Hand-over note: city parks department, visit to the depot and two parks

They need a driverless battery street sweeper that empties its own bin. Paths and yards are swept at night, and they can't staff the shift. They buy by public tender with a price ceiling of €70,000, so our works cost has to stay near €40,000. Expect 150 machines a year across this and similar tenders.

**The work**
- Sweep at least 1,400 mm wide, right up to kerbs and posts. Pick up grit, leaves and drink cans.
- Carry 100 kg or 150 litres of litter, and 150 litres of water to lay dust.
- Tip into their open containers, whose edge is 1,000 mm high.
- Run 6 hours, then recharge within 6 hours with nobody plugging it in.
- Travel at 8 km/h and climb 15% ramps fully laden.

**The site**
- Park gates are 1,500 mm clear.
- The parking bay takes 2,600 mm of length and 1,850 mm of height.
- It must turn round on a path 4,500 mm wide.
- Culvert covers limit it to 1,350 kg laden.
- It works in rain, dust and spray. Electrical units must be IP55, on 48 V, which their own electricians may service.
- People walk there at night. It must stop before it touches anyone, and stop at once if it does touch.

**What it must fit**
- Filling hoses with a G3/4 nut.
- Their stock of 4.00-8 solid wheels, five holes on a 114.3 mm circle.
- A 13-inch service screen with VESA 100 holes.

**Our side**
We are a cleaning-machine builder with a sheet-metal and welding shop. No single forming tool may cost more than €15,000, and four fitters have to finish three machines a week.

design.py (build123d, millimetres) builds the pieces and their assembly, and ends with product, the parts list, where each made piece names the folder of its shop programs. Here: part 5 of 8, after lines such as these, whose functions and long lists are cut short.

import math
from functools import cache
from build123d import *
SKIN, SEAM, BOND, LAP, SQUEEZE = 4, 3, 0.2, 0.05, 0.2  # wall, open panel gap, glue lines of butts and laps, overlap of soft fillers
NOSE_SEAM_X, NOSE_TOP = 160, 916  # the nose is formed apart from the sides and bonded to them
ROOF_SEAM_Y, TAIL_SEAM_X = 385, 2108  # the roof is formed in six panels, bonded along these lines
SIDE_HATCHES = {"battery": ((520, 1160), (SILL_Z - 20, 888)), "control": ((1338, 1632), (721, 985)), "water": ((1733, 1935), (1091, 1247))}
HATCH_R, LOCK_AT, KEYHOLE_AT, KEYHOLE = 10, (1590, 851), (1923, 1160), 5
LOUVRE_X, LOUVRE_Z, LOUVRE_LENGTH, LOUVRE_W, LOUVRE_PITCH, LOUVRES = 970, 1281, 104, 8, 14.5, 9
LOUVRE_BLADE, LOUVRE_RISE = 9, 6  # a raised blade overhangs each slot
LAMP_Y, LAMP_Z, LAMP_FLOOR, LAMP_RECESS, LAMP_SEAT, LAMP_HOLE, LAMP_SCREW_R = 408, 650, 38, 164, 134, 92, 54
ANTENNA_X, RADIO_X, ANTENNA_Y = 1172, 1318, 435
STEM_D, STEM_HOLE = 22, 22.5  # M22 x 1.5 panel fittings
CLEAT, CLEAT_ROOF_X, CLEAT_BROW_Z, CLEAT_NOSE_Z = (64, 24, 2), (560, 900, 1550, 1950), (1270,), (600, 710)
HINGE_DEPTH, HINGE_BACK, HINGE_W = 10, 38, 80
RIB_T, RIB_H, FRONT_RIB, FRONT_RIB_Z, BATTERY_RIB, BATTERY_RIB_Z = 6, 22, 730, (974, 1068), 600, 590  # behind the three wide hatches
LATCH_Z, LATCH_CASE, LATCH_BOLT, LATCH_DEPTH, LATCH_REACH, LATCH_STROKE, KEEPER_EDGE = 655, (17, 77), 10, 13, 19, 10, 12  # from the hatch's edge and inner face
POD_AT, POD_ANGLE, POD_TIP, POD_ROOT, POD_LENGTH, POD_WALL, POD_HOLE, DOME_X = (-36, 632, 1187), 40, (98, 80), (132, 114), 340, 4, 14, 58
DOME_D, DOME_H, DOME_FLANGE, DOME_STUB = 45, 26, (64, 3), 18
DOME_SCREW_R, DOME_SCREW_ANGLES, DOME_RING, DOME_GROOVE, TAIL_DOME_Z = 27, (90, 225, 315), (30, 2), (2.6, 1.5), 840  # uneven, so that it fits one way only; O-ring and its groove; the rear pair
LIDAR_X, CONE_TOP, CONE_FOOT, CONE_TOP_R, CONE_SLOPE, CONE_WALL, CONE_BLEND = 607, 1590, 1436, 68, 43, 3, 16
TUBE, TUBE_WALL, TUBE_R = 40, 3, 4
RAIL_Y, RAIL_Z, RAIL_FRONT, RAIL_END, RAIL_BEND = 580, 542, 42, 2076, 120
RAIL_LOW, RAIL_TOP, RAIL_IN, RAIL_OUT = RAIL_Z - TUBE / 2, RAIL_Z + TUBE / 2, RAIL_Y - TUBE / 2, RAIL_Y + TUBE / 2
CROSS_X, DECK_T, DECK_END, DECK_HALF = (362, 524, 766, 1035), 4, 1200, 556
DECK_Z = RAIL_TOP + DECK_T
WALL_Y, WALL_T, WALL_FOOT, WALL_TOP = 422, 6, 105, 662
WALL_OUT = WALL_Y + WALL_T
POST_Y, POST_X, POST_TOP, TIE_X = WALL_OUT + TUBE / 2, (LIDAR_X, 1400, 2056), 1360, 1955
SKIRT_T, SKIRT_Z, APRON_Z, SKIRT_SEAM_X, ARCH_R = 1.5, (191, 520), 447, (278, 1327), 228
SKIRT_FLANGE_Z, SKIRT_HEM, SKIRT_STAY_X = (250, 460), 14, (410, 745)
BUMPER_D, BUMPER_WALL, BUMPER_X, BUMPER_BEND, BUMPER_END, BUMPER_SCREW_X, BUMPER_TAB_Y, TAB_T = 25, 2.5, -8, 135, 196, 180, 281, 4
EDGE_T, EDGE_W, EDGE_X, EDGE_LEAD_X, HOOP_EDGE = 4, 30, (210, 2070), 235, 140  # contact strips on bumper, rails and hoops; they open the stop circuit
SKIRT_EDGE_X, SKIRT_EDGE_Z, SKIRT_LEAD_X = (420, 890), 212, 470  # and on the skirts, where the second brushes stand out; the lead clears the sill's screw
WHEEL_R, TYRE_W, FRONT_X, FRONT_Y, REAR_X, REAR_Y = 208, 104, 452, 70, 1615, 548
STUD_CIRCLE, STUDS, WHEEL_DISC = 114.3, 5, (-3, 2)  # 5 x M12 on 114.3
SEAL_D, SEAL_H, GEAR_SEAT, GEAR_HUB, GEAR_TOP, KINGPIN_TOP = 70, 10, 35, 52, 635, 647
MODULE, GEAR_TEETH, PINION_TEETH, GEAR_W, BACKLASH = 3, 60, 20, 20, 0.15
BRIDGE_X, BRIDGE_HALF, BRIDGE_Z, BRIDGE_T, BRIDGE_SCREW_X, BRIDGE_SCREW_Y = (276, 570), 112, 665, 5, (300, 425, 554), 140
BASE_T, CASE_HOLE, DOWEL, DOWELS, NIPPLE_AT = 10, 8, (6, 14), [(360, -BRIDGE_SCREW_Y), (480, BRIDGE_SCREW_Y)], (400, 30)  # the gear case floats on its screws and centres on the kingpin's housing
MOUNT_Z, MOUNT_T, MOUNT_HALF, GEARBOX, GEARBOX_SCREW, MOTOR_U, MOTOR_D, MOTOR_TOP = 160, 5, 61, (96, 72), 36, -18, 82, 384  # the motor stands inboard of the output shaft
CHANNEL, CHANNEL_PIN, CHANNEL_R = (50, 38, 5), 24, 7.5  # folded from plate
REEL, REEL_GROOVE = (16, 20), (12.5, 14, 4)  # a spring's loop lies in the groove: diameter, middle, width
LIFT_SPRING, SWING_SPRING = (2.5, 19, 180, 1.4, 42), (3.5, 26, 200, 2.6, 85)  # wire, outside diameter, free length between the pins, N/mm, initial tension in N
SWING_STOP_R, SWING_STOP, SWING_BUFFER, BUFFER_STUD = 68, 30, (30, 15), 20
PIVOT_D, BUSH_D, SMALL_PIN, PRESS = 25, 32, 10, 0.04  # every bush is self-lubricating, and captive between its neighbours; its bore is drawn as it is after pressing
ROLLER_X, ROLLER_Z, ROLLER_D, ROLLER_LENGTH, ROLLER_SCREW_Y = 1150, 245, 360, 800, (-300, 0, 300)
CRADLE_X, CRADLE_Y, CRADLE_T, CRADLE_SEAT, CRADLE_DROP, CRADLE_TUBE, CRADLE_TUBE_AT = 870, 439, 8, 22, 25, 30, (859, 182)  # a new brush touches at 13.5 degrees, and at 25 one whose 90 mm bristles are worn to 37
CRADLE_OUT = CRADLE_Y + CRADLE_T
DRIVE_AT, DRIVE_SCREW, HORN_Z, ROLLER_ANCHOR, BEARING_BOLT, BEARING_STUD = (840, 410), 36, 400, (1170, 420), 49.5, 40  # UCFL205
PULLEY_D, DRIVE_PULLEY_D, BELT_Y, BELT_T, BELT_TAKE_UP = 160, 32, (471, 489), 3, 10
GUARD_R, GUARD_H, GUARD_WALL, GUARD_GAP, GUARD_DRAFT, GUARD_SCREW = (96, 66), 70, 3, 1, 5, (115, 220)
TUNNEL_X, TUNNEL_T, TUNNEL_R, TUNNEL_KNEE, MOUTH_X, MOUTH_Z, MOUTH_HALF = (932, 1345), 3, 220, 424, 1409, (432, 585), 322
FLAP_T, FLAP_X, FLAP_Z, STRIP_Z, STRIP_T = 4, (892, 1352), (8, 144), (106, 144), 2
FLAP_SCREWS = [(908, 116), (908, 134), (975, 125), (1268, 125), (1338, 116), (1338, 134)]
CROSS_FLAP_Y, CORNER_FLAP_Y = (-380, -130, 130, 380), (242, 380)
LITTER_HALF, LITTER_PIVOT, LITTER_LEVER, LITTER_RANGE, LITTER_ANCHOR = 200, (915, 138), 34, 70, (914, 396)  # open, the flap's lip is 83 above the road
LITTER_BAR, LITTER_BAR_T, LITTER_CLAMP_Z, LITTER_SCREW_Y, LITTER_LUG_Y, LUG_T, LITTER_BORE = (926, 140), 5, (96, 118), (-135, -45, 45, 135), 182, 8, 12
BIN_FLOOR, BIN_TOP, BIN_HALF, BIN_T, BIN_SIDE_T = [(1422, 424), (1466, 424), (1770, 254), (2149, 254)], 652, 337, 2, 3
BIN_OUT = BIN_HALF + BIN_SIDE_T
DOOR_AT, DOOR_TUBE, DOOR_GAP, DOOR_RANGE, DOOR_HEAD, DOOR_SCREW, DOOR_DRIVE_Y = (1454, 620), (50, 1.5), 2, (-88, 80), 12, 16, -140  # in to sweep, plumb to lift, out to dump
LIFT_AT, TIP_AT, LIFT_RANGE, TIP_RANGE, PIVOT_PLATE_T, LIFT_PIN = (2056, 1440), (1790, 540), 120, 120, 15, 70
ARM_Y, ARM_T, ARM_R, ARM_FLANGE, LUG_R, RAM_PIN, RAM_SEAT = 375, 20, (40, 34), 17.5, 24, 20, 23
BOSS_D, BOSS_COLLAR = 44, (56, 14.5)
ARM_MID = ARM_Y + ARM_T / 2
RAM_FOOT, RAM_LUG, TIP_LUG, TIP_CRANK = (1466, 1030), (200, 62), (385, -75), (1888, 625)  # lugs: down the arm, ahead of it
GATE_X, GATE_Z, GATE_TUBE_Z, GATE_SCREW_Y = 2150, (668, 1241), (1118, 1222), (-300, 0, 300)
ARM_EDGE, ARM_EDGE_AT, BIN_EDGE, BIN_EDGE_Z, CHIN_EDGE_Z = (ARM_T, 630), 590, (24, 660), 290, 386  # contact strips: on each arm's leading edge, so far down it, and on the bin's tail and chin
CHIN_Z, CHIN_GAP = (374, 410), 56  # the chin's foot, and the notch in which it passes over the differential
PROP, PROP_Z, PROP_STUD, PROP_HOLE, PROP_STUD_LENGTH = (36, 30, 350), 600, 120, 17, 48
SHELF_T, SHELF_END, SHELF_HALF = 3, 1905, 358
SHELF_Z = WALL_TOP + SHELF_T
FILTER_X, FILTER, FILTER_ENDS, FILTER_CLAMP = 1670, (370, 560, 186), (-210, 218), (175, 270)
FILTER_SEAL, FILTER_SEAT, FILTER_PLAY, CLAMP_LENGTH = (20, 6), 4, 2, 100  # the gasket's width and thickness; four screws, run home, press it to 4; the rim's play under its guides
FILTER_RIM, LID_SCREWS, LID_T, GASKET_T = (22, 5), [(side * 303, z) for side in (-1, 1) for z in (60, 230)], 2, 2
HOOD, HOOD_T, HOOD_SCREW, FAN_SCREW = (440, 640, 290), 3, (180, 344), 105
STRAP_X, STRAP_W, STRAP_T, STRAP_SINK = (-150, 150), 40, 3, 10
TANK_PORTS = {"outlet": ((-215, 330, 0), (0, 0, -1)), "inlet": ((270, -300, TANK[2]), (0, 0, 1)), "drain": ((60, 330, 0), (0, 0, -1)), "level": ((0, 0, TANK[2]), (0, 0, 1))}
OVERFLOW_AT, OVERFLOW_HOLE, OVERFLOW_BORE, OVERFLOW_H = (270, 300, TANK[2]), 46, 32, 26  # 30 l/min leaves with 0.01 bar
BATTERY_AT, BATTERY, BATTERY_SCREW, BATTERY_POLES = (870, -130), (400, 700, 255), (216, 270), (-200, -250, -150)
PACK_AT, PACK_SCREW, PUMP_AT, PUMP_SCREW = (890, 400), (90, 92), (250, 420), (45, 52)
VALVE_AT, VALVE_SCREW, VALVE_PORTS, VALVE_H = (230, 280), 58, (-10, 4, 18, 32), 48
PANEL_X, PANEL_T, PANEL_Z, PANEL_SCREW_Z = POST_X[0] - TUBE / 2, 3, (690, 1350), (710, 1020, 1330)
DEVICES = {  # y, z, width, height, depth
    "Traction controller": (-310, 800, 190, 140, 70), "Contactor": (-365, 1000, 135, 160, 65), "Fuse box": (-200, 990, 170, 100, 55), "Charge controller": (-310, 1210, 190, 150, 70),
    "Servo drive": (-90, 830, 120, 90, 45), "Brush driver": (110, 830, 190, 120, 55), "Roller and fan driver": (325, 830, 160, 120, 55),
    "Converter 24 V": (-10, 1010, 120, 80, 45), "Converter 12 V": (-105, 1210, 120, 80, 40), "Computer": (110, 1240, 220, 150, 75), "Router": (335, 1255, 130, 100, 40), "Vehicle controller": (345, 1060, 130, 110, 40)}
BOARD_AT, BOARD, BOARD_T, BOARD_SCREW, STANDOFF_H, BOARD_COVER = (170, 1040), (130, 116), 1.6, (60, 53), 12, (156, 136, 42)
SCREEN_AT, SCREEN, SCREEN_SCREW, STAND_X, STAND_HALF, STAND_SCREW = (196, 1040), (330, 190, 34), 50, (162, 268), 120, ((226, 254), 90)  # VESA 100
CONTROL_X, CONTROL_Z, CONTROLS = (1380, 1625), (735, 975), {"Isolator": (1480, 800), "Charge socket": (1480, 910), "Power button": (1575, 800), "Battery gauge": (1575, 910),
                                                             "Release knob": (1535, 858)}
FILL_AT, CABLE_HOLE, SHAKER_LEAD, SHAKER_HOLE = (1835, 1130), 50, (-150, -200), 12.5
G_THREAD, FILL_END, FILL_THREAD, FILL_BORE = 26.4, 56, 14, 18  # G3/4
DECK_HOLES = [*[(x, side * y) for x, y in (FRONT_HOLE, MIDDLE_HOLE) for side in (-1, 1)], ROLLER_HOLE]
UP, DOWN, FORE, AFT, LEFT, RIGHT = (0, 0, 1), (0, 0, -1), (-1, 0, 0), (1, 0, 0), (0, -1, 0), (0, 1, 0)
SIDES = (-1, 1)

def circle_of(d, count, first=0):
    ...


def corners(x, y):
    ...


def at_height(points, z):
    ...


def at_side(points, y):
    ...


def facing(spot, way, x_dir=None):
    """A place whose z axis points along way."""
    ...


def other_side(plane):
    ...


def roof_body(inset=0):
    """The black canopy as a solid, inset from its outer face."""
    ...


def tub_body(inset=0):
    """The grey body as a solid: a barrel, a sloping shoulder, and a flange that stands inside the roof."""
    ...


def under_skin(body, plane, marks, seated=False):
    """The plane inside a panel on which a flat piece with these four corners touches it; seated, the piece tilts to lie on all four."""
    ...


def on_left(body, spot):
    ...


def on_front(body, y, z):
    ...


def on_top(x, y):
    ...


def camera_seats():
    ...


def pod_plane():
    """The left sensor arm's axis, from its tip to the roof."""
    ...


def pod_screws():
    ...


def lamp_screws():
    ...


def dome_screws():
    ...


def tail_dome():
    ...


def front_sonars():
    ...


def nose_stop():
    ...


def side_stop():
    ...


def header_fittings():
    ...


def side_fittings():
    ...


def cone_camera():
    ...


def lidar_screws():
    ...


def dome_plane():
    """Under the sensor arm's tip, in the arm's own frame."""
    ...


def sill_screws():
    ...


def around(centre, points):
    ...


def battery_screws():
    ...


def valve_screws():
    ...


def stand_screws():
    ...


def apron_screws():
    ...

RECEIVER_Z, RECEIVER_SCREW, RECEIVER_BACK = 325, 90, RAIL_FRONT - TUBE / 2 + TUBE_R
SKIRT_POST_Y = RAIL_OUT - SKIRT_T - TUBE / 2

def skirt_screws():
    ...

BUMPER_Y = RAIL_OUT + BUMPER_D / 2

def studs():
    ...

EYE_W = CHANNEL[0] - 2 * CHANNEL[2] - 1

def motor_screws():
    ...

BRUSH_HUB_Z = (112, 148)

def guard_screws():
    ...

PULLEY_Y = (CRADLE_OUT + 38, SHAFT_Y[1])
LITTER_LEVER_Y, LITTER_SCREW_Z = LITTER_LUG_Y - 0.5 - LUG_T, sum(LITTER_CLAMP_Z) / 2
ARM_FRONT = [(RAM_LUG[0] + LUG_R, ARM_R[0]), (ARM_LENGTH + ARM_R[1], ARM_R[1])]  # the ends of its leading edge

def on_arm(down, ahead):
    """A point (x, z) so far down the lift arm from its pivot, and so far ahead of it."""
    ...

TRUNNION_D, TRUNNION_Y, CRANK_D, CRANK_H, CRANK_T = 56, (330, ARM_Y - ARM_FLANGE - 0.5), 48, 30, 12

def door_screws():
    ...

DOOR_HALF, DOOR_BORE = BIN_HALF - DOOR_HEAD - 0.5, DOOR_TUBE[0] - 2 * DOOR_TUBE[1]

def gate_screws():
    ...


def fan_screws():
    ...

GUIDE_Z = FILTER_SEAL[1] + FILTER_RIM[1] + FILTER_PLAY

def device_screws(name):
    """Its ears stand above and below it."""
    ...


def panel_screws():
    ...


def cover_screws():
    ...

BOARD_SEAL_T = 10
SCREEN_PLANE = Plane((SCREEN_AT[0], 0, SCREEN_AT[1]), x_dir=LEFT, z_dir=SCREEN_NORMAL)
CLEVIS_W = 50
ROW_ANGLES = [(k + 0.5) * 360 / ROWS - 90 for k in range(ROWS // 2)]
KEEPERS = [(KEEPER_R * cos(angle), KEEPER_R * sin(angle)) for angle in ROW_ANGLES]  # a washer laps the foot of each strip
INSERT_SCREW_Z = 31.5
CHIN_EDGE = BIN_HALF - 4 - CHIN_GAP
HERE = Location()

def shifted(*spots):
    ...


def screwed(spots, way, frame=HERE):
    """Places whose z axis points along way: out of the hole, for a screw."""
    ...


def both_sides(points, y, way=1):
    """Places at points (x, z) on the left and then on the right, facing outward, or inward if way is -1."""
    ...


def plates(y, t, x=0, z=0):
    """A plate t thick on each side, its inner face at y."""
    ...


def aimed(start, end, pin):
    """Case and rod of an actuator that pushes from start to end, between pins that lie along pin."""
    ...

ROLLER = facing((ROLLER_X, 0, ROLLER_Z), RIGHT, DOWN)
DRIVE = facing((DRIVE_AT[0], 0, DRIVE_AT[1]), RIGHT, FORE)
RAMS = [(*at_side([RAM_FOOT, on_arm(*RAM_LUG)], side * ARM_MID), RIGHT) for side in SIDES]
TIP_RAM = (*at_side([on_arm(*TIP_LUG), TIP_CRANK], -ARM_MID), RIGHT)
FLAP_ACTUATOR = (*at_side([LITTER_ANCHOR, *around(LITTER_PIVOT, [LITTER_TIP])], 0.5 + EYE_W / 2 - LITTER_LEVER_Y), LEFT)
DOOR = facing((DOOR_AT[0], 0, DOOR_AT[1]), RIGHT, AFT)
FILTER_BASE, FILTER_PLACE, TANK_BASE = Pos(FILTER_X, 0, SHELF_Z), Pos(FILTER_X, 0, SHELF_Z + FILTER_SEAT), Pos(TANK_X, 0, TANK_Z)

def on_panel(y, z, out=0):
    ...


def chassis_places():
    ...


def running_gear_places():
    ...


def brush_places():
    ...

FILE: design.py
def roller_places():
    pivot, middle = (CRADLE_X, ROLLER_Z), sum(STRIP_Z) / 2
    front, back = TUNNEL_X[0] - FLAP_T, TUNNEL_X[1] + TUNNEL_T
    halves, bolts, spacers = [ROLLER, ROLLER * Rot(Z=180)], [(ROLLER_X + end * BEARING_BOLT, ROLLER_Z) for end in SIDES], around((ROLLER_X, ROLLER_Z), guard_screws())
    keepers = [place for half in halves for place in screwed(at_height(KEEPERS, -ROLLER_LENGTH / 2), DOWN, half)]
    clamp, corner_pair = LITTER_BAR[0] - FLAP_T - STRIP_T, lambda x: shifted((x, -sum(CORNER_FLAP_Y), 0), (x, 0, 0))
    return {
        "Left cradle arm": shifted((CRADLE_X, -CRADLE_OUT, ROLLER_Z)),
        "Right cradle arm": shifted((CRADLE_X, CRADLE_Y, ROLLER_Z)),
        "Cradle tube": shifted(*at_side([CRADLE_TUBE_AT], 0)),
        "Cradle bush": both_sides([pivot], CRADLE_Y, -1),
        "Cradle pin": both_sides([pivot], WALL_OUT + 20),
        "Cradle nut": both_sides([pivot], WALL_Y, -1),
        "Roller core": halves,
        "Roller brush": [half * Rot(Z=angle) for half in halves for angle in ROW_ANGLES],
        "Keeper washer": keepers,
        "Keeper screw": [keeper * Pos(Z=2) for keeper in keepers],
        "Roller shaft": [ROLLER],
        "Roller screw": [place for half in halves for place in screwed([(30, 0, y) for y in ROLLER_SCREW_Y], AFT, half)],
        "Flange bearing": both_sides([(ROLLER_X, ROLLER_Z)], CRADLE_OUT),
        "Bearing insert": both_sides([(ROLLER_X, ROLLER_Z)], CRADLE_OUT),
        "Insert screw": [insert * facing((PIVOT_D / 2 + 5, 0, INSERT_SCREW_Z), AFT) for insert in both_sides([(ROLLER_X, ROLLER_Z)], CRADLE_OUT)],
        "Bearing stud": both_sides(bolts, CRADLE_Y + BEARING_STUD),
        "Bearing washer": both_sides(bolts, CRADLE_OUT + 13),
        "Bearing nut": both_sides(bolts, CRADLE_OUT + 15.5),
        "Pulley key": [ROLLER * Pos(Z=PULLEY_Y[0] + 3)],
        "Roller pulley": [ROLLER],
        "Pulley screw": screwed([(-PIVOT_D / 2 - 12, 0, PULLEY_Y[1] - 10)], FORE, ROLLER),
        "Roller motor": [DRIVE * Pos(Z=CRADLE_Y)],
        "Roller motor shaft": [DRIVE * Pos(Z=CRADLE_Y)],
        "Drive screw": screwed(at_side(around(DRIVE_AT, corners(DRIVE_SCREW, DRIVE_SCREW)), CRADLE_OUT), RIGHT),
        "Drive pulley": [DRIVE],
        "Drive pulley screw": screwed([(18, 0, BELT_Y[1] + 8)], AFT, DRIVE),
        "Belt": shifted((ROLLER_X, 0, ROLLER_Z)),
        "Guard spacer": screwed(at_side(spacers, CRADLE_OUT), RIGHT),
        "Belt guard": shifted((ROLLER_X, CRADLE_OUT, ROLLER_Z)),
        "Guard screw": screwed(at_side(spacers, CRADLE_OUT + GUARD_H + GUARD_WALL), RIGHT),
        "Side flap": plates(WALL_OUT, FLAP_T),
        "Side strip": plates(WALL_OUT + FLAP_T, STRIP_T),
        "Side flap screw": both_sides(FLAP_SCREWS, WALL_OUT + FLAP_T + STRIP_T),
        "Corner flap": corner_pair(front),
        "Corner strip": corner_pair(front - STRIP_T),
        "Cross flap": shifted((back, 0, 0)),
        "Cross strip": shifted((back + FLAP_T, 0, 0)),
        "Cross flap screw": screwed([(front - STRIP_T, side * y, middle) for side in SIDES for y in CORNER_FLAP_Y], FORE) + screwed([(back + FLAP_T + STRIP_T, y, middle) for y in CROSS_FLAP_Y], AFT),
        "Litter bar": shifted((LITTER_BAR[0], 0, 0)),
        "Litter lever": plates(LITTER_LEVER_Y, LUG_T, *LITTER_PIVOT),
        "Litter bush": both_sides([LITTER_PIVOT], LITTER_LEVER_Y + LUG_T, -1),
        "Litter flap": shifted((clamp + STRIP_T, 0, 0)),
        "Litter strip": shifted((clamp, 0, 0)),
        "Litter screw": screwed([(clamp, y, LITTER_SCREW_Z) for y in LITTER_SCREW_Y], FORE),
        "Litter pin": both_sides([LITTER_PIVOT], LITTER_LUG_Y - 10, -1),
        "Flap actuator": aimed(*FLAP_ACTUATOR)[:1],
        "Flap actuator rod": aimed(*FLAP_ACTUATOR)[1:],
        "Flap actuator pin": screwed([(x, EYE_W + 1 - LITTER_LEVER_Y, z) for x, _, z in FLAP_ACTUATOR[:2]], RIGHT),
    }


def bin_places():
    ram_pins = [RAM_FOOT, on_arm(*RAM_LUG)]
    bosses = both_sides([LIFT_AT], ARM_Y + ARM_T) + both_sides([TIP_AT], ARM_Y, -1)
    outer, inner = ARM_MID + CLEVIS_W / 2, ARM_MID - CLEVIS_W / 2
    top, foot = (Vector(*at_side([on_arm(*end)], 0)[0]) for end in ARM_FRONT)
    along = (foot - top).normalized()
    return {
        "Shelf edge": shifted((SHELF_END, 0, WALL_TOP)),
        "Arm edge": [facing(top + along * (ARM_EDGE_AT - ARM_FRONT[0][0]) + Vector(0, side * ARM_MID), (along.Z, 0, -along.X), along) for side in SIDES],
        "Bin edge": [facing((BIN_FLOOR[-1][0], 0, BIN_EDGE_Z), AFT, RIGHT)],
        "Chin edge": [facing((BIN_FLOOR[0][0], side * (CHIN_GAP + CHIN_EDGE / 2), CHIN_EDGE_Z), FORE, RIGHT) for side in SIDES],
        "Mouth seal": shifted((MOUTH_X + TUNNEL_T, 0, 0)),
        "Dust seal": shifted((0, 0, WALL_TOP)),
        "Bin floor": [HERE],
        "Bin side": plates(BIN_HALF, BIN_SIDE_T),
        "Bin top": shifted((0, 0, BIN_TOP - BIN_T)),
        "Door tube": [DOOR],
        "Door leaf": shifted((DOOR_AT[0], 0, DOOR_AT[1])),
        "Door motor": both_sides([DOOR_AT], BIN_HALF, -1)[1:],
        "Door drive": [DOOR * Pos(Z=DOOR_DRIVE_Y)],
        "Door idler": both_sides([DOOR_AT], BIN_HALF, -1)[:1],
        "Door screw": both_sides(door_screws(), BIN_OUT),
        "Door gland": both_sides([DOOR_AT], BIN_OUT)[1:],
        "Door drive screw": screwed([(DOOR_TUBE[0] / 2, 0, DOOR_DRIVE_Y)], AFT, DOOR),
        "Trunnion": both_sides([TIP_AT], TRUNNION_Y[0]),
        "Tip crank": both_sides([TIP_CRANK], BIN_OUT)[:1],
        "Crank plate": shifted(*at_side([TIP_AT], -BIN_OUT - CRANK_T)),
        "Lift arm": plates(ARM_Y, ARM_T),
        "Arm tube": shifted(*[(GATE_X - TUBE / 2, 0, z) for z in GATE_TUBE_Z]),
        "Arm boss": bosses,
        "Arm bush": [boss * Pos(Z=BOSS_COLLAR[1]) for boss in bosses],
        "Ram bush": both_sides([RAM_FOOT], ARM_Y) + both_sides([on_arm(*RAM_LUG)], ARM_Y) + both_sides([on_arm(*TIP_LUG)], ARM_Y)[:1],
        "Trunnion pin": both_sides([TIP_AT], TRUNNION_Y[1] + 40),
        "Lift pin": both_sides([LIFT_AT], WALL_OUT - LIFT_PIN, -1),
        "Lift nut": both_sides([LIFT_AT], WALL_OUT),
        "Lift cylinder": [aimed(*ram)[0] for ram in RAMS],
        "Lift piston": [aimed(*ram)[1] for ram in RAMS],
        "Tip cylinder": aimed(*TIP_RAM)[:1],
        "Tip piston": aimed(*TIP_RAM)[1:],
        "Ram pin": both_sides(ram_pins, outer) + both_sides([on_arm(*TIP_LUG)], outer)[:1],
        "Ram nut": both_sides(ram_pins, inner, -1) + both_sides([on_arm(*TIP_LUG)], inner, -1)[:1],
        "Crank pin": both_sides([TIP_CRANK], BIN_OUT + CRANK_H + 30)[:1],
        "Rear cover": shifted((GATE_X, 0, 0)),
        "Cover edge": shifted((GATE_X + BIN_T, 0, 0)),
        "Cover screw": screwed([(GATE_X + BIN_T, y, z) for y, z in gate_screws()], AFT),
    }


def service_places():
    on_deck = lambda centre, points, up: screwed(at_height(around(centre, points), DECK_Z + up), UP)
    ports = [TANK_BASE * facing(*port) for port in TANK_PORTS.values()]
    shaker = FILTER_PLACE * Pos(-150, -140, FILTER[2])
    plate = POST_Y + TUBE / 2
    receiver = facing((RECEIVER_BACK, 0, RECEIVER_Z), FORE, LEFT)
    inlet = facing(at_side([FILL_AT], -plate - PANEL_T)[0], LEFT, FORE)
    return {
        "Filter": [FILTER_PLACE],
        "Filter gasket": shifted((0, 0, SHELF_Z + FILTER_SEAT)),
        "Filter screw": screwed(at_height(corners(*FILTER_CLAMP), HOOD[2]), UP, FILTER_BASE),
        "Shaker": [shaker],
        "Shaker screw": screwed([(0, side * 40, 5) for side in SIDES], UP, shaker),
        "Filter hood": [FILTER_BASE],
        "Hood end": [FILTER_BASE * Pos(X=7 - HOOD[0] / 2)],
        "Filter guide": [FILTER_BASE * Pos(Z=GUIDE_Z) * Rot(Z=turn) for turn in (180, 0)],
        "Hood frame": [FILTER_BASE * Pos(X=HOOD[0] / 2 - HOOD_T)],
        "Lid gasket": [FILTER_BASE * Pos(X=HOOD[0] / 2)],
        "Filter lid": [FILTER_BASE * Pos(X=HOOD[0] / 2 + GASKET_T)],
        "Lid screw": screwed([(HOOD[0] / 2 + GASKET_T + LID_T, y, z) for y, z in LID_SCREWS], AFT, FILTER_BASE),
        "Hood screw": screwed(at_height(corners(*HOOD_SCREW), HOOD_T), UP, FILTER_BASE),
        "Fan": [FILTER_BASE * Pos(Z=HOOD[2])],
        "Impeller": [FILTER_BASE * Pos(Z=HOOD[2])],
        "Fan screw": screwed(at_height(fan_screws(), HOOD[2] + 4), UP, FILTER_BASE),
        "Hood grommet": [FILTER_BASE * Pos(*SHAKER_LEAD, HOOD[2])],
        "Deck grommet": shifted(*at_height(DECK_HOLES, DECK_Z)),
        "Battery": shifted((*BATTERY_AT, DECK_Z)),
        "Battery screw": on_deck(BATTERY_AT, battery_screws(), 4),
        "Power pack": shifted((*PACK_AT, DECK_Z)),
        "Pack screw": on_deck(PACK_AT, corners(*PACK_SCREW), 5),
        "Water pump": shifted((*PUMP_AT, DECK_Z)),
        "Pump screw": on_deck(PUMP_AT, corners(*PUMP_SCREW), 4),
        "Water valve": shifted((*VALVE_AT, DECK_Z)),
        "Valve screw": on_deck(VALVE_AT, valve_screws(), 4),
        "Water tank": [TANK_BASE],
        "Tank fitting": ports[:2],
        "Drain cock": ports[2:3],
        "Overflow elbow": [TANK_BASE * Pos(*OVERFLOW_AT)],
        "Level sensor": ports[3:],
        "Tank strap": [TANK_BASE * Pos(X=x) for x in STRAP_X],
        "Strap screw": screwed([(x, side * POST_Y, STRAP_T) for side in SIDES for x in STRAP_X], UP, TANK_BASE),
        "Fill valve": [inlet],
        "Fill cap": [inlet * Pos(Z=FILL_END)],
        "Fill nut": screwed(at_side([FILL_AT], -plate), RIGHT),
        "Electrics panel": shifted((PANEL_X, 0, 0)),
        "Panel screw": [on_panel(*spot) for spot in panel_screws()],
        **{name: [on_panel(*size[:2])] for name, size in DEVICES.items()},
        "Device screw": [on_panel(*spot, 3) for name in DEVICES for spot in device_screws(name)],
        "Standoff": [on_panel(*spot, -PANEL_T) for spot in around(BOARD_AT, corners(*BOARD_SCREW))],
        "IO board": [on_panel(*BOARD_AT, STANDOFF_H - PANEL_T)],
        "Board screw": [on_panel(*spot, STANDOFF_H - PANEL_T + BOARD_T) for spot in around(BOARD_AT, corners(*BOARD_SCREW))],
        "Board cover": [on_panel(*BOARD_AT)],
        "Board seal": [on_panel(*BOARD_AT) * Pos(X=end * (BOARD_COVER[0] - BOARD_SEAL_T) / 2) for end in SIDES],
        "Board cover screw": [on_panel(*spot, SKIRT_T) for spot in cover_screws()],
        **{name: [facing(at_side([spot], -plate - PANEL_T)[0], LEFT, AFT)] for name, spot in CONTROLS.items()},
        "Control nut": screwed(at_side(CONTROLS.values(), -plate), RIGHT),
        "Screen stand": [HERE],
        "Stand screw": on_deck((0, 0), stand_screws(), PANEL_T),
        "Touch screen": [SCREEN_PLANE.location],
        "Screen screw": screwed(at_height(corners(SCREEN_SCREW, SCREEN_SCREW), -PANEL_T), DOWN, SCREEN_PLANE.location),
        "Receiver": [receiver],
        "Receiver screw": screwed(at_height(corners(RECEIVER_SCREW, RECEIVER_SCREW), -WALL_T), DOWN, receiver),
    }


def trim_places():
    tabs = [(RAIL_FRONT, side * BUMPER_TAB_Y) for side in SIDES]
    return {
        "Apron": [HERE],
        "Left skirt": shifted((0, -RAIL_OUT, 0)),
        "Right skirt": shifted((0, RAIL_OUT, 0)),
        "Left rear skirt": shifted((0, -RAIL_OUT, 0)),
        "Right rear skirt": shifted((0, RAIL_OUT, 0)),
        "Apron screw": both_sides(apron_screws(), RAIL_OUT),
        "Skirt screw": both_sides(skirt_screws(), RAIL_OUT),
        "Skirt flange screw": screwed([(SKIRT_SEAM_X[1] - SKIRT_T, side * SKIRT_POST_Y, z) for side in SIDES for z in SKIRT_FLANGE_Z], FORE),
        "Bumper": shifted((0, 0, RAIL_Z)),
        "Bumper edge": shifted((0, 0, RAIL_Z)),
        "Rail edge": both_sides([(0, RAIL_Z)], RAIL_OUT),
        "Skirt edge": both_sides([(0, SKIRT_EDGE_Z)], RAIL_OUT),
        "Bumper end": [facing((BUMPER_END, side * BUMPER_Y, RAIL_Z), AFT, RIGHT) for side in SIDES],
        "Bumper tab": shifted(*at_height(tabs, RAIL_LOW)),
        "Bumper tab screw": screwed(at_height(tabs, RAIL_LOW - TAB_T), DOWN),
        "Bumper end screw": both_sides([(BUMPER_SCREW_X, RAIL_Z)], RAIL_OUT + BUMPER_D),
        "Receiver cover": [HERE],
        "Receiver pad": [HERE],
        "Lead bush": both_sides([(x, RAIL_Z) for x in (EDGE_LEAD_X, SKIRT_LEAD_X)], RAIL_IN, -1) + screwed([(RAIL_FRONT + TUBE / 2, 0, RAIL_Z)], AFT),
    }


def inside(body, plane, reach):
    """Where a nut or a screw's head bears on the back of a panel."""
    return under_skin(body, plane, circle_of(2 * reach, 4)).location * Rot(X=180)


def at_edge(body, plane, turn, half, ys):
    """The seat of a flat fitting inside a panel. plane lies at the hatch's edge; turned, its y axis points away from the hatch."""
    return under_skin(body, Plane(plane.location * Rot(Z=turn)), [(side * half, y) for side in SIDES for y in ys], True).location


def hinge_place(body, plane, turn):
    return at_edge(body, plane, turn, HINGE_W / 2, (-40, HINGE_BACK + 12)) * Pos(0, HINGE_BACK, -HINGE_DEPTH)


def latch_places(ys):
    """One at the front hatch's free end, and one low on each side of both battery hatches."""
    seats = [at_edge(roof_body, on_front(roof_body, SEAM - ROOF_SEAM_Y, sum(FRONT_RIB_Z) / 2), -90, 25, ys),
             *[at_edge(tub_body, on_left(tub_body, (x, LATCH_Z)), turn, 25, ys) for x, turn in zip(SIDE_HATCHES["battery"][0], (90, -90))]]
    return seats + [other_side(Plane(seat)).location for seat in seats[1:]]

def shell_places():
    pair = lambda plane: [plane, other_side(plane)]
    marker, tail_sonar, tail_lamp, tail_stop = side_fittings()
    *warnings, rear_camera = header_fittings()
    cameras = [*camera_seats(), rear_camera]
    antennas, radio, lock = pair(on_top(ANTENNA_X, -ANTENNA_Y)), on_top(RADIO_X, -ANTENNA_Y), on_left(tub_body, LOCK_AT)
    cone, pods = Pos(X=LIDAR_X), [pod_plane().location, Plane(other_side(pod_plane()).location * Rot(Z=180)).location]
    cleats = [(roof_body, Plane(on_top(x, -ROOF_SEAM_Y).location * Rot(Z=90))) for x in CLEAT_ROOF_X] + [(roof_body, on_front(roof_body, -ROOF_SEAM_Y, z)) for z in CLEAT_BROW_Z]
    cleats += [(tub_body, Plane(on_left(tub_body, (NOSE_SEAM_X, z)).location * Rot(Z=90))) for z in CLEAT_NOSE_Z]
    (front, back), (_, top) = SIDE_HATCHES["battery"]
    hinges = [hinge_place(roof_body, on_front(roof_body, ROOF_SEAM_Y - SEAM, sum(FRONT_RIB_Z) / 2), 90),
              *[hinge_place(tub_body, on_left(tub_body, (x, top)), 0) for x in (front + 130, back - 130)],
              *[hinge_place(tub_body, on_left(tub_body, (SIDE_HATCHES[name][0][0], sum(SIDE_HATCHES[name][1]) / 2)), 90) for name in ("control", "water")]]
    hinges += [other_side(Plane(place)).location for place in hinges[1:3]]
    lamps = [facing((LAMP_FLOOR, side * LAMP_Y, LAMP_Z), FORE, LEFT) for side in SIDES]
    pod_fixings = pod_screws() + [other_side(plane) for plane in pod_screws()]
    located = lambda planes: [plane.location for plane in planes]
    domes = [pod * dome_plane().location for pod in pods] + located(pair(tail_dome()))
    louvre, keyhole, latches = on_left(roof_body, (LOUVRE_X, LOUVRE_Z)), on_left(tub_body, KEYHOLE_AT), latch_places(LATCH_CASE)
    return {
        **{name: [HERE] for name in ("Roof top", "Roof tail", "Left roof side", "Right roof side", "Brow", "Cowl", "Nose", "Left side panel", "Right side panel", "Front hatch", "Control hatch", "Water hatch", "Roof sealant", "Tail tape", "Cone seal")},
        **{name: [HERE] for name in ("Front ledge", "Control ledge", "Water ledge", "Front seal", "Control seal", "Water seal")},
        **{name: [HERE, Pos(X=front + back) * Rot(Z=180)] for name in ("Battery hatch", "Battery ledge", "Battery seal")},
        "Front rib": [on_front(roof_body, 0, z).offset(-SKIN - BOND / 2).location for z in FRONT_RIB_Z],
        "Battery rib": located(pair(on_left(tub_body, ((front + back) / 2, BATTERY_RIB_Z)).offset(-SKIN - BOND / 2))),
        "Latch case": latches,
        "Latch bolt": latches,
        "Latch keeper": latch_places((-KEEPER_EDGE - 30, -KEEPER_EDGE)),
        "Key latch": [keyhole.location],
        "Key latch cam": [keyhole.location],
        "Louvre blade": [plane.location * Pos(0, LOUVRE_RISE + k * LOUVRE_PITCH, LAP) for plane in pair(louvre) for k in range(LOUVRES)],
        "Cleat": [place for body, plane in cleats for place in located(pair(under_skin(body, plane, corners(CLEAT[0] / 2, CLEAT[1] / 2), True)))],
        "Sill bracket": [Pos(x, y) * Rot(Z=180 * (y < 0)) for x, y in sill_screws()],
        "Sill mount": shifted(*at_height(sill_screws(), RAIL_TOP)),
        "Sill screw": screwed(at_height(sill_screws(), RAIL_TOP - TUBE_WALL), DOWN),
        "Hinge base": hinges,
        "Hinge arm": hinges,
        "Lock barrel": [lock.location],
        "Lock plug": [lock.location],
        "Lock cam": [lock.location],
        "Lock screw": screwed([(0, 0, -17)], DOWN, lock.location),
        "Lock nut": [inside(tub_body, lock, 16)],
        "Headlight": lamps,
        "Headlight lens": lamps,
        "Headlight screw": screwed(lamp_screws(), AFT),
        "Sonar": located(front_sonars() + pair(tail_sonar)),
        "Side marker": located(pair(marker)),
        "Marker lens": located(pair(marker)),
        "Camera": located(cameras),
        "Antenna": located(antennas),
        "Radio antenna": [radio.location],
        "Stop button": located([*pair(tail_stop), *pair(side_stop()), nose_stop()]),
        "Warning lamp": located(warnings),
        "Tail lamp": located(pair(tail_lamp)),
        "Stem nut": [seat.offset(-SKIN).location * Rot(X=180) for seat in camera_seats()] + [inside(roof_body, plane, 16) for plane in (rear_camera, *antennas, radio, *warnings, *pair(side_stop()))]
                    + [inside(tub_body, plane, 16) for plane in pair(tail_lamp) + pair(tail_stop) + [nose_stop()]],
        "Left sensor arm": pods[:1],
        "Right sensor arm": pods[1:],
        "Arm rivet nut": [plane.location * Pos(Z=BOND) * Rot(X=180) for plane in pod_fixings],
        "Arm screw": [inside(roof_body, plane, 4.75) for plane in pod_fixings],
        "Dome sensor": domes,
        "Dome ring": [dome * Pos(Z=DOME_GROOVE[1] - DOME_RING[1] / 2) for dome in domes],
        "Dome screw": [place for dome in domes for place in screwed(at_height(dome_screws(), DOME_FLANGE[1]), UP, dome)],
        "Lidar cone": [cone],
        "Cone camera": [cone * cone_camera().location],
        "Cone nut": [cone * cone_camera().location * Pos(Z=-CONE_WALL - 0.7) * Rot(X=180)],
        "Lidar": [cone * Pos(Z=CONE_TOP)],
        "Lidar screw": screwed(at_height(lidar_screws(), CONE_TOP - CONE_WALL - WALL_T), DOWN, cone),
    }


def rivet_nut_places(screws):
    """Each lies behind a screw, by the thickness that the screw clamps."""
    behind = lambda name, clamped: [place * Pos(Z=-clamped) for place in screws[name]]
    return {
        "Deck rivet nut": behind("Bridge washer", BRIDGE_T + BASE_T) + behind("Stand screw", PANEL_T) + behind("Pack screw", 5) + behind("Pump screw", 4) + behind("Valve screw", 4),
        "Battery rivet nut": behind("Battery screw", 4),
        "Strap rivet nut": behind("Strap screw", STRAP_T),
        "Post rivet nut": behind("Panel screw", PANEL_T),
        "Rail rivet nut": behind("Bumper tab screw", TAB_T) + behind("Bumper end screw", BUMPER_D),
        "Cover rivet nut": behind("Cover screw", BIN_T),
        "Skirt rivet nut": behind("Skirt screw", SKIRT_T),
        "Flange rivet nut": behind("Skirt flange screw", SKIRT_T),
        "Flap rivet nut": behind("Cross flap screw", FLAP_T + STRIP_T),
        "Shelf rivet nut": behind("Hood screw", HOOD_T),
        "Clamp rivet nut": behind("Filter screw", 0),
        "Dome rivet nut": behind("Dome screw", DOME_FLANGE[1]),
        "Fan rivet nut": behind("Fan screw", 4),
        "Lid rivet nut": behind("Lid screw", GASKET_T + LID_T),
        "Panel rivet nut": behind("Device screw", 3) + behind("Board cover screw", SKIRT_T),
    }


FASTENERS = {
    "Housing screw": ("ISO4762", 8, 25), "Bridge screw": ("ISO4762", 6, 30), "Servo screw": ("ISO4762", 8, 25), "Servo nut": ("ISO7040", 8), "Pinion washer": ("ISO7093", 8), "Pinion screw": ("ISO4762", 8, 16),
    "Sensor screw": ("ISO4762", 4, 10), "Axle washer": ("ISO7093", 12), "Axle screw": ("ISO4762", 12, 25), "Axle bolt": ("ISO4762", 10, 25), "Wheel bolt": ("ISO4762", 12, 20), "Wheel nut": ("ISO4032", 12),
    "Swing screw": ("ISO4762", 8, 20), "Spindle washer": ("ISO7093", 16), "Spindle screw": ("ISO4762", 16, 25), "Actuator pin": ("ISO7379", SMALL_PIN, 25), "Link pin": ("ISO7379", SMALL_PIN, CHANNEL[0]),
    "Link nut": ("ISO7040", 8), "Motor screw": ("ISO7380", 6, 16), "Nozzle screw": ("ISO4762", 5, 20), "Hub washer": ("ISO7093", 8), "Hub screw": ("ISO4762", 8, 16), "Brush screw": ("ISO4762", 8, 20),
    "Cradle pin": ("ISO7379", 16, 20), "Cradle nut": ("ISO4032", 12), "Roller screw": ("ISO4762", 6, 25), "Bearing stud": ("ROD", 12, BEARING_STUD), "Bearing washer": ("ISO7089", 12), "Bearing nut": ("ISO7040", 12),
    "Pulley screw": ("ISO4026", 8, 12), "Insert screw": ("ISO4026", 6, 5), "Drive screw": ("ISO4762", 8, 20), "Drive pulley screw": ("ISO4026", 6, 12), "Guard screw": ("ISO7380", 6, 12),
    "Side flap screw": ("ISO7380", 6, 12), "Cross flap screw": ("ISO7380", 5, 16),
    "Trunnion pin": ("ISO7379", PIVOT_D, 40), "Lift pin": ("ISO7379", PIVOT_D, LIFT_PIN), "Lift nut": ("ISO7040", 20), "Ram pin": ("ISO7379", RAM_PIN, CLEVIS_W), "Ram nut": ("ISO7040", 16),
    "Crank pin": ("ISO7379", RAM_PIN, 30), "Cover screw": ("ISO7380", 6, 16), "Filter screw": ("ISO4017", 8, CLAMP_LENGTH), "Shaker screw": ("ISO4762", 5, 16), "Hood screw": ("ISO4762", 5, 12),
    "Fan screw": ("ISO4762", 5, 16), "Battery screw": ("ISO4762", 8, 20), "Pack screw": ("ISO4762", 6, 20), "Pump screw": ("ISO4762", 6, 16), "Valve screw": ("ISO4762", 6, 16), "Strap screw": ("ISO4762", 6, 16),
    "Panel screw": ("ISO4762", 6, 16), "Device screw": ("ISO4762", 5, 16), "Standoff": ("STANDOFF", 3, STANDOFF_H), "Board screw": ("ISO4762", 3, 8), "Board cover screw": ("ISO4762", 5, 12),
    "Stand screw": ("ISO4762", 6, 16), "Screen screw": ("ISO4762", 4, 10), "Receiver screw": ("ISO4762", 6, 16), "Apron screw": ("ISO7380", 5, 8), "Skirt screw": ("ISO7380", 5, 12), "Skirt flange screw": ("ISO7380", 5, 12),
    "Bumper tab screw": ("ISO7380", 6, 16), "Bumper end screw": ("ISO7380", 6, 40), "Sill screw": ("ISO4762", 6, 10), "Headlight screw": ("ISO4762", 4, 12), "Arm screw": ("ISO4762", 5, 16), "Lidar screw": ("ISO4762", 5, 20),
    "Lock screw": ("ISO7380", 5, 8), "Bridge washer": ("ISO7093", 6), "Case dowel": ("DOWEL", *DOWEL), "Spring pin": ("ISO7379", SMALL_PIN, CHANNEL[0] + REEL[1]), "Spring nut": ("ISO7040", 8),
    "Hook pin": ("ISO7379", SMALL_PIN, REEL[1]), "Keeper washer": ("ISO7093", 8), "Keeper screw": ("ISO4762", 8, 16), "Litter screw": ("ISO7380", 5, 10), "Litter pin": ("ISO7379", SMALL_PIN, 10),
    "Flap actuator pin": ("ISO7379", SMALL_PIN, EYE_W + 1), "Door screw": ("ISO7380", 5, 12), "Door drive screw": ("ISO7380", 5, 12), "Lid screw": ("ISO4762", 5, 16), "Prop stud": ("ROD", 6, PROP_STUD_LENGTH),
    "Deck rivet nut": ("RIVET NUT", 6, DECK_T), "Battery rivet nut": ("RIVET NUT", 8, DECK_T), "Strap rivet nut": ("RIVET NUT", 6, TUBE_WALL), "Post rivet nut": ("RIVET NUT", 6, TUBE_WALL),
    "Rail rivet nut": ("RIVET NUT", 6, TUBE_WALL), "Cover rivet nut": ("RIVET NUT", 6, TUBE_WALL), "Skirt rivet nut": ("RIVET NUT", 5, TUBE_WALL), "Flange rivet nut": ("RIVET NUT", 5, TUBE_WALL),
    "Flap rivet nut": ("RIVET NUT", 5, TUNNEL_T), "Shelf rivet nut": ("RIVET NUT", 5, SHELF_T), "Fan rivet nut": ("RIVET NUT", 5, HOOD_T), "Panel rivet nut": ("RIVET NUT", 5, PANEL_T),
    "Lid rivet nut": ("RIVET NUT", 5, HOOD_T), "Arm rivet nut": ("RIVET NUT", 5, POD_WALL + BOND), "Clamp rivet nut": ("RIVET NUT", 8, HOOD_T),
    "Dome rivet nut": ("RIVET NUT", 4, POD_WALL + BOND), "Dome screw": ("ISO7380", 4, 12),
}


def places():
    found = {**chassis_places(), **running_gear_places(), **brush_places(), **roller_places(), **bin_places(), **service_places(), **trim_places(), **shell_places()}
    return found | rivet_nut_places(found)


def copies(piece, name):
    return [place * piece for place in PLACES[name]]


# ---------------------------------------------------------------- What each piece is

GREY, BLACK = "#a4a4a6", "#1b1b1d"
MADE = [  # material, finish, pieces
    ("ASA", BLACK + " plastic", ["Roof top", "Roof tail", "Left roof side", "Right roof side", "Brow", "Cowl", "Front hatch", "Lidar cone", "Receiver cover",
                                 "Louvre blade", "Front ledge", "Battery ledge", "Control ledge", "Water ledge", "Front rib", "Battery rib"]),
    ("ABS", BLACK + " plastic", ["Belt guard", "Cleat"]),
    ("ASA", GREY + " plastic", ["Nose", "Left side panel", "Right side panel", "Battery hatch", "Control hatch", "Water hatch"]),
    ("HDPE", BLACK + " plastic", ["Left sensor arm", "Right sensor arm"]),
    ("HDPE", "white plastic", ["Water tank"]),
    ("steel DC01", GREY + " paint", ["Apron", "Left skirt", "Right skirt", "Left rear skirt", "Right rear skirt", "Rear cover"]),
    ("mild steel S235", BLACK + " paint", [
        "Perimeter rail", "Cross member", "Front long member", "Rear long member", "Nose plate", "Side wall", "Outrigger", "Tunnel hood", "Tunnel ramp", "Mouth frame", "Deck", "Filter shelf", "Axle seat", "Gusset", "Anchor boss",
        "Skirt post", "Skirt tab", "Receiver plate", "Front post", "Rear post", "Tank beam", "Brace", "Top rail", "Cross bar", "Ram lug", "Pivot plate", "Mast", "Lidar plate", "Control panel", "Fill bracket",
        "Skirt stay", "Shell stay", "Bumper", "Bumper end", "Bumper tab", "Steering bridge", "Brush mount", "Guard hoop", "Left cradle arm", "Right cradle arm", "Cradle tube",
        "Side strip", "Cross strip", "Filter hood", "Hood end", "Tank strap", "Screen stand", "Funnel plate", "Litter lug", "Litter bracket", "Litter bar", "Litter lever", "Litter strip", "Corner strip",
        "Swing stop", "Roof bow", "Gear base", "Bridge end", "Filter guide", "Hood frame", "Filter lid", "Service prop"]),
    ("structural steel S355", BLACK + " paint", ["Kingpin", "Wheel blade", "Stub axle", "Lift arm", "Arm tube", "Arm boss", "Swing lever", "Swing spindle", "Swing hanger", "Fixed hanger", "Hanger plate", "Brush link", "Brush fork"]),
    ("mild steel S235", "zinc steel", ["Sill bracket", "Electrics panel", "Board cover", "Bearing spacer", "Spring reel"]),
    ("steel C45", BLACK + " paint", ["Steering housing", "Wheel hub", "Swing housing", "Brush hub"]),
    ("steel C45", "zinc steel", ["Steering gear", "Steering pinion", "Roller shaft", "Drive pulley"]),
    ("aluminium 6061-T6", "aluminium", ["Roller pulley"]),
    ("stainless steel 304", "stainless steel", ["Bin floor", "Bin side", "Bin top", "Crank plate", "Trunnion", "Tip crank", "Door tube", "Door leaf"]),
    ("rubber EPDM", "black rubber", ["Side flap", "Cross flap", "Corner flap", "Litter flap", "Lid gasket"]),
    ("foam", "black foam", ["Mouth seal", "Dust seal", "Filter gasket", "Board seal", "Bow pad"]),
    ("FR4", "green plastic", ["IO board"]),
]
PITCH = {3: 0.5, 4: 0.7, 5: 0.8, 6: 1, 8: 1.25, 10: 1.5, 12: 1.75, 16: 2, 20: 2.5, STEM_D: 1.5, G_THREAD: 1.814, 30: 1.5}


def threads(d, spots, way, length, male=False):
    return [{"male": male, "d": d, "pitch": PITCH[d], "from": list(spot), "to": list(Vector(spot) + Vector(way) * length)} for spot in spots]


def stem(length=18, d=STEM_D):
    return threads(d, [(0, 0, 0)], DOWN, length, True)


def nut(d, height):
    return threads(d, [(0, 0, 0)], UP, height)


def shaft_end(shoulder, length):
    return threads(8, [(0, 0, -shoulder - length)], UP, 20)


DARK, BRIGHT, CASED = BLACK + " paint", "zinc steel", BLACK + " plastic"
WHEEL = "wheel with solid tyre 4.00-8 on a steel rim, 5 x 114.3"
AXLE = "drive axle: 48 V 3 kW brushless motor, 23:1 gearbox, differential, encoder, spring brake"
SERVO = "steering servo 48 V 400 W with brake, encoder and 50:1 planetary gearbox, IP65"
GEARMOTOR = "geared brush motor 48 V 120 W, 25:1, offset shaft, Hall sensors, IP66"
SHORT_STROKE, LONG_STROKE, FLAP_STROKE = [f"linear actuator 24 V {force} N, {stroke} mm stroke, self-locking, potentiometer, adjustable end switches, {eye} rod eye, both eyes lined with polymer, IP66"
                                          for force, stroke, eye in ((1000, 50, "slotted"), (1500, 100, "slotted"), (1000, 50, "plain"))]
DOOR_MOTOR, FOOT_BEARING = "tubular geared motor 45 mm, 24 V 20 N m 15 rpm, with brake, encoder and adapters for a 50 mm tube, IP65", "tapered roller bearing 30211"
CONTACT_STRIP = "pressure-sensitive safety edge 24 V, two channels, IP67, made up to length, "
LIFT_RAM, TIP_RAM_NAME = [f"hydraulic cylinder 40/25 x {stroke}, 160 bar, load-holding valves, stroke sensor, adjustable rod end, dry bushes in its eyes" for stroke in (370, 235)]
ROLLER_MOTOR, FAN = "brushless motor 48 V 800 W 2500 rpm, Hall sensors, IP65", "suction fan with outlet guard and brushless motor 48 V 500 W, IP55"
KINGPIN_BEARING, WHEEL_BEARING, FLANGE_UNIT = "tapered roller bearing 30208", "ball bearing 6206-2RS", "flange bearing unit UCFL205"
TORQUE_HINGE, CAM_LOCK, HEADLIGHT, MARKER = "concealed bond-on torque hinge 4.5 N m, 90 degrees", "cam lock M22, quarter turn", "LED ring headlight 12 V 10 W", "LED side marker 12 V 1 W"
CAMERA, STEM_NUT = "fisheye camera 12 V 2 W, M22 stem, IP67", "thin panel nut M22 x 1.5"
SLAM_LATCH, KEY_LATCH = "concealed bond-on slam latch with sprung bolt, released by a Bowden cable, 500 N", "concealed bond-on quarter-turn latch with detent, for a 4 mm hexagon key"
BOUGHT = {  # what is ordered, material, finish, grams, threads
    "Tyre": (WHEEL, "rubber", "black rubber", 11000),
    "Rim": (WHEEL, "steel", DARK, 3200),
    "Axle housing": (AXLE, "steel", DARK, 46000),
    "Half shaft": (AXLE, "steel", DARK, 6000, threads(12, at_height(studs(), REAR_Y + WHEEL_DISC[0]), UP, 19, True)),
    "Wheel bearing inner": (WHEEL_BEARING, "steel", "steel", 70),
    "Wheel bearing outer": (WHEEL_BEARING, "steel", "steel", 130),
    "Kingpin cone": (KINGPIN_BEARING, "steel", "steel", 290),
    "Kingpin cup": (KINGPIN_BEARING, "steel", "steel", 140),
    "Kingpin foot cone": (FOOT_BEARING, "steel", "steel", 470),
    "Kingpin foot cup": (FOOT_BEARING, "steel", "steel", 230),
    "Kingpin seal": ("lip seal 70 x 100 x 10 NBR", "rubber NBR", "black rubber", 60),
    "Grease nipple": ("grease nipple DIN 71412 A M6", "steel", BRIGHT, 3, stem(BRIDGE_T, 6)),
    "Kingpin nut": ("self-locking bearing nut KMK6, M30 x 1.5", "steel", "steel", 55, nut(30, 9)),
    "Gear key": ("parallel key DIN 6885 A 10 x 8 x 36", "steel", "steel", 21),
    "Pulley key": ("parallel key DIN 6885 A 8 x 7 x 22", "steel", "steel", 9),
    "Angle sensor": ("absolute magnetic angle encoder 12 V, CAN", "aluminium", CASED, 70),
    "Steering servo": (SERVO, "steel", DARK, 5200),
    "Steering output": (SERVO, "steel", "steel", 320, shaft_end(BRIDGE_Z - GEAR_TOP, GEAR_W + 3.5)),
    "Brush motor": (GEARMOTOR, "steel", DARK, 4300, threads(6, at_height(motor_screws(), 0), UP, 14)),
    "Brush shaft": (GEARMOTOR, "steel", "steel", 300, shaft_end(MOUNT_Z - BRUSH_HUB_Z[1], BRUSH_HUB_Z[1] - BRUSH_HUB_Z[0] - 0.5)),
    "Side brush": ("side brush 500 mm, nylon bristles in a PP disc", "PP", "#262628 plastic", 2200),
    "Nozzle": ("flat spray nozzle in a block with a 6 mm hose barb", "brass", "nickel", 70),
    "Lift actuator": (SHORT_STROKE, "aluminium", DARK, 850),
    "Lift actuator rod": (SHORT_STROKE, "stainless steel", "stainless steel", 200),
    "Long actuator": (LONG_STROKE, "aluminium", DARK, 1100),
    "Long actuator rod": (LONG_STROKE, "stainless steel", "stainless steel", 260),
    "Flap actuator": (FLAP_STROKE, "aluminium", DARK, 850),
    "Flap actuator rod": (FLAP_STROKE, "stainless steel", "stainless steel", 200),
    **{name: (f"self-lubricating {size}, graphite-plugged bronze", "bronze", "bronze", grams) for name, size, grams in (
        ("Link bush", "bush 10 x 14 x 39", 24), ("Swing bush", "flanged bush 35 x 41 x 25", 90), ("Cradle bush", "flanged bush 16 x 22 x 18.5", 55), ("Arm bush", "flanged bush 25 x 32 x 37.5", 115))},
    **{name: (f"dry bush ISO 3547 {size}, PTFE on a bronze back", "bronze", "bronze", grams) for name, size, grams in (("Ram bush", "20 x 23 x 20", 16), ("Litter bush", "10 x 12 x 8", 2))},
    "Link seal": ("oiled felt sealing ring 13.5 x 24 x 6", "felt", "grey felt", 1),
    "Swing buffer": ("rubber buffer 30 x 15, 70 Shore A, M8 stud", "rubber NR", "black rubber", 35, stem(BUFFER_STUD, 8)),
    **{name: (f"tension spring with loops, wire {wire}, outside diameter {d}, free length {free}, {rate} N/mm, initial tension {tension} N", "stainless steel", "stainless steel", grams)
       for name, (wire, d, free, rate, tension), grams in (("Lift spring", LIFT_SPRING, 130), ("Swing spring", SWING_SPRING, 275))},
    "Door motor": (DOOR_MOTOR, "steel", BRIGHT, 1900, threads(5, [(side * DOOR_SCREW, 0, 0) for side in SIDES], UP, DOOR_HEAD) + nut(12, DOOR_HEAD)),
    "Door gland": ("swivelling elbow cable gland M12, 90 degrees, with a long thread, IP68", "PA6", CASED, 6, stem(DOOR_HEAD, 12)),
    "Door drive": (DOOR_MOTOR, "PA6", CASED, 110, threads(5, [(DOOR_BORE / 2 - 0.1, 0, 0)], FORE, 14.9)),
    "Door idler": ("idler end for a 50 mm roller tube, with two M5 inserts", "PA6", CASED, 70, threads(5, [(side * DOOR_SCREW, 0, 0) for side in SIDES], UP, DOOR_HEAD)),
    "Roller core": ("half shell of a strip roller core 180 x 810, four dovetail grooves, M8 inserts", "PP", "#262628 plastic", 3400, threads(8, at_height(KEEPERS, -ROLLER_LENGTH / 2), UP, 20)),
    "Roller brush": ("brush strip 800 x 100 with a dovetail back, nylon bristles", "PP", "#262628 plastic", 250),
    "Flange bearing": (FLANGE_UNIT, "cast iron", DARK, 450),
    "Bearing insert": (FLANGE_UNIT, "steel", "steel", 110, threads(6, [(17, 0, INSERT_SCREW_Z)], FORE, 4.5)),
    "Roller motor": (ROLLER_MOTOR, "aluminium", DARK, 6900, threads(8, at_height(corners(DRIVE_SCREW, DRIVE_SCREW), 0), DOWN, 15)),
    "Roller motor shaft": (ROLLER_MOTOR, "steel", "steel", 145),
    "Belt": ("ribbed belt 8PJ 1016", "rubber", "black rubber", 70),
    "Guard spacer": ("hexagon spacer M6 x 70, male and female", "steel", BRIGHT, 45, stem(CRADLE_T, 6) + threads(6, [(0, 0, GUARD_H)], DOWN, 14)),
    "Lift cylinder": (LIFT_RAM, "steel", DARK, 4600),
    "Lift piston": (LIFT_RAM, "steel", "chrome", 2200),
    "Tip cylinder": (TIP_RAM_NAME, "steel", DARK, 3600),
    "Tip piston": (TIP_RAM_NAME, "steel", "chrome", 1700),
    "Power pack": ("hydraulic power pack 48 V 1 kW, with 48 V 80 A start contactor, 3 l tank, relief valve set to 80 bar, two proportional 4/3 valves, emergency hand pump and hand valve, IP55", "steel", DARK, 18500),
    "Fan": (FAN, "aluminium", DARK, 5200),
    "Impeller": (FAN, "aluminium", "aluminium", 600),
    "Filter": ("pleated polyester panel filter, 6 m2", "PET", "white plastic", 4500, threads(5, [(-150, -140 + side * 40, FILTER[2]) for side in SIDES], DOWN, 12)),
    "Shaker": ("filter vibrator 48 V 60 W", "aluminium", DARK, 1100),
    "Water pump": ("diaphragm water pump 12 V 24 W, 4 bar, with strainer and pressure switch", "PP", CASED, 1400),
    "Water valve": ("solenoid valve 12 V 4 W, normally closed, on a four-way manifold", "PP", CASED, 260),
    "Tank fitting": ("hose barb 16 mm in an EPDM tank grommet", "rubber EPDM", "black rubber", 20),
    "Drain cock": ("drain cock with a 16 mm hose barb in an EPDM tank grommet", "rubber EPDM", CASED, 45),
    "Overflow elbow": ("hose elbow 38 mm in an EPDM tank grommet", "rubber EPDM", "black rubber", 70),
    "Level sensor": ("tank level probe 12 V in an EPDM grommet", "rubber EPDM", CASED, 150),
    "Fill valve": ("water inlet G3/4 male with check valve, 15 l/min flow regulator and solenoid valve 12 V 5 W, normally closed, IP65", "brass", "brass", 420,
                   stem(28, G_THREAD) + threads(G_THREAD, [(0, 0, FILL_END)], DOWN, FILL_THREAD, True)),
    "Fill nut": ("back nut G3/4", "brass", "brass", 25, nut(G_THREAD, 6)),
    "Fill cap": ("dust cap G3/4", "PP", "blue plastic", 6, threads(G_THREAD, [(0, 0, 0)], DOWN, FILL_THREAD - 2)),
    "Battery": ("LiFePO4 battery 51.2 V 280 Ah with BMS protection, thermistors and 200 A fuse, in a sealed IP67 case", "steel", "#33415a paint", 125000),
    "Receiver": ("wireless charging receiver 3 kW, IP65", "PA6", CASED, 6500, threads(6, at_height(corners(RECEIVER_SCREW, RECEIVER_SCREW), 0), UP, 14)),
    "Traction controller": ("traction motor controller 48 V 200 A with brake output, CAN, IP65", "aluminium", "aluminium", 2400),
    "Contactor": ("main contactor 48 V 200 A with precharge, cased with a two-channel safety controller for stop buttons, safety edges and protective fields, IP65", "PA6", CASED, 1500),
    "Fuse box": ("fused distribution box 48 V 200 A, a live and a switched bus, 14 ways, IP65", "PA6", CASED, 900),
    "Charge controller": ("battery charge controller 58.4 V 50 A, IP65", "aluminium", "aluminium", 2600),
    "Servo drive": ("servo drive 48 V 30 A with brake output, CAN, IP65", "aluminium", "aluminium", 500),
    "Brush driver": ("four-channel brushless driver 48 V 4 x 8 A with nine 24 V 5 A actuator bridges and position inputs, CAN, IP65", "aluminium", "aluminium", 1400),
    "Roller and fan driver": ("two-channel brushless driver 48 V 2 x 40 A with shaker, valve and pump contactor outputs, CAN, IP65", "aluminium", "aluminium", 1200),
    "Converter 24 V": ("DC converter 48 V to 24 V 20 A, IP65", "aluminium", "aluminium", 600),
    "Converter 12 V": ("DC converter 48 V to 12 V 20 A, IP65", "aluminium", "aluminium", 550),
    "Computer": ("fanless navigation computer 12 V 60 W with GNSS and IMU, IP65", "aluminium", DARK, 2600),
    "Router": ("cellular router and Ethernet switch 12 V 10 W, IP65", "aluminium", DARK, 450),
    "Vehicle controller": ("vehicle control unit 12 V 5 W with four 3 A outputs, CAN, IP65", "aluminium", DARK, 500),
    "Touch screen": ("touch screen 13 inch 12 V 12 W, VESA 100, IP65", "aluminium", CASED, 1900, threads(4, at_height(corners(SCREEN_SCREW, SCREEN_SCREW), 0), UP, 10)),
    "Isolator": ("battery isolator switch 48 V 250 A, M22 stem", "PA6", "red plastic", 260, stem(36)),
    "Charge socket": ("charging socket 60 V 63 A with cap, M22 stem", "PA6", CASED, 160, stem(36)),
    "Power button": ("push button 12 V 2 A, M22", "stainless steel", "stainless steel", 35, stem(36)),
    "Battery gauge": ("battery gauge 48 V, M22 stem", "PC", CASED, 60, stem(36)),
    "Lidar": ("32-line lidar 12 V 12 W, Ethernet, IP67", "aluminium", DARK, 950, threads(5, at_height(lidar_screws(), 0), UP, 12)),
    "Dome sensor": ("hemispherical safety lidar 12 V 4 W, Ethernet, switchable protective fields on two safety outputs, three-screw flange, IP67", "PC", CASED, 160),
    "Camera": (CAMERA, "PC", CASED, 45, stem()),
    "Cone camera": (CAMERA + ", dished bezel", "PC", CASED, 45, stem()),
    "Antenna": ("GNSS antenna 5 V, M22 stem", "ASA", CASED, 260, stem()),
    "Radio antenna": ("cellular and Wi-Fi antenna, M22 stem", "ASA", CASED, 320, stem()),
    "Sonar": ("ultrasonic range sensor 12 V, RS-485 Modbus with its own address, snap-in, IP67", "PBT", GREY + " plastic", 20),
    "Stop button": ("emergency stop button 24 V, two NC contacts, twist release, M22", "PA6", "red plastic", 70, stem(40)),
    "Tail lamp": ("LED tail lamp 12 V 3 W, M22 stem", "PC", "red plastic", 70, stem()),
    "Warning lamp": ("amber flashing lamp with 85 dB sounder 12 V 4 W, M22 stem, IP65", "PC", "orange plastic", 90, stem()),
    "Bumper edge": (CONTACT_STRIP + "for 25 mm tube", "rubber EPDM", "black rubber", 180),
    "Hoop edge": (CONTACT_STRIP + "for 14 mm rod, with a sliding face of PE", "rubber EPDM", "black rubber", 25),
    "Rail edge": (CONTACT_STRIP + "flat 30 x 4", "rubber EPDM", BLACK + " plastic", 270),
    "Skirt edge": (CONTACT_STRIP + "flat 30 x 4, short", "rubber EPDM", BLACK + " plastic", 70),
    "Cover edge": (CONTACT_STRIP + "24 x 12, joined to a frame", "rubber EPDM", "black rubber", 600),
    "Arm edge": (CONTACT_STRIP + "20 x 12", "rubber EPDM", "black rubber", 110),
    "Bin edge": (CONTACT_STRIP + "24 x 12", "rubber EPDM", "black rubber", 140),
    "Chin edge": (CONTACT_STRIP + "24 x 12, short", "rubber EPDM", "black rubber", 60),
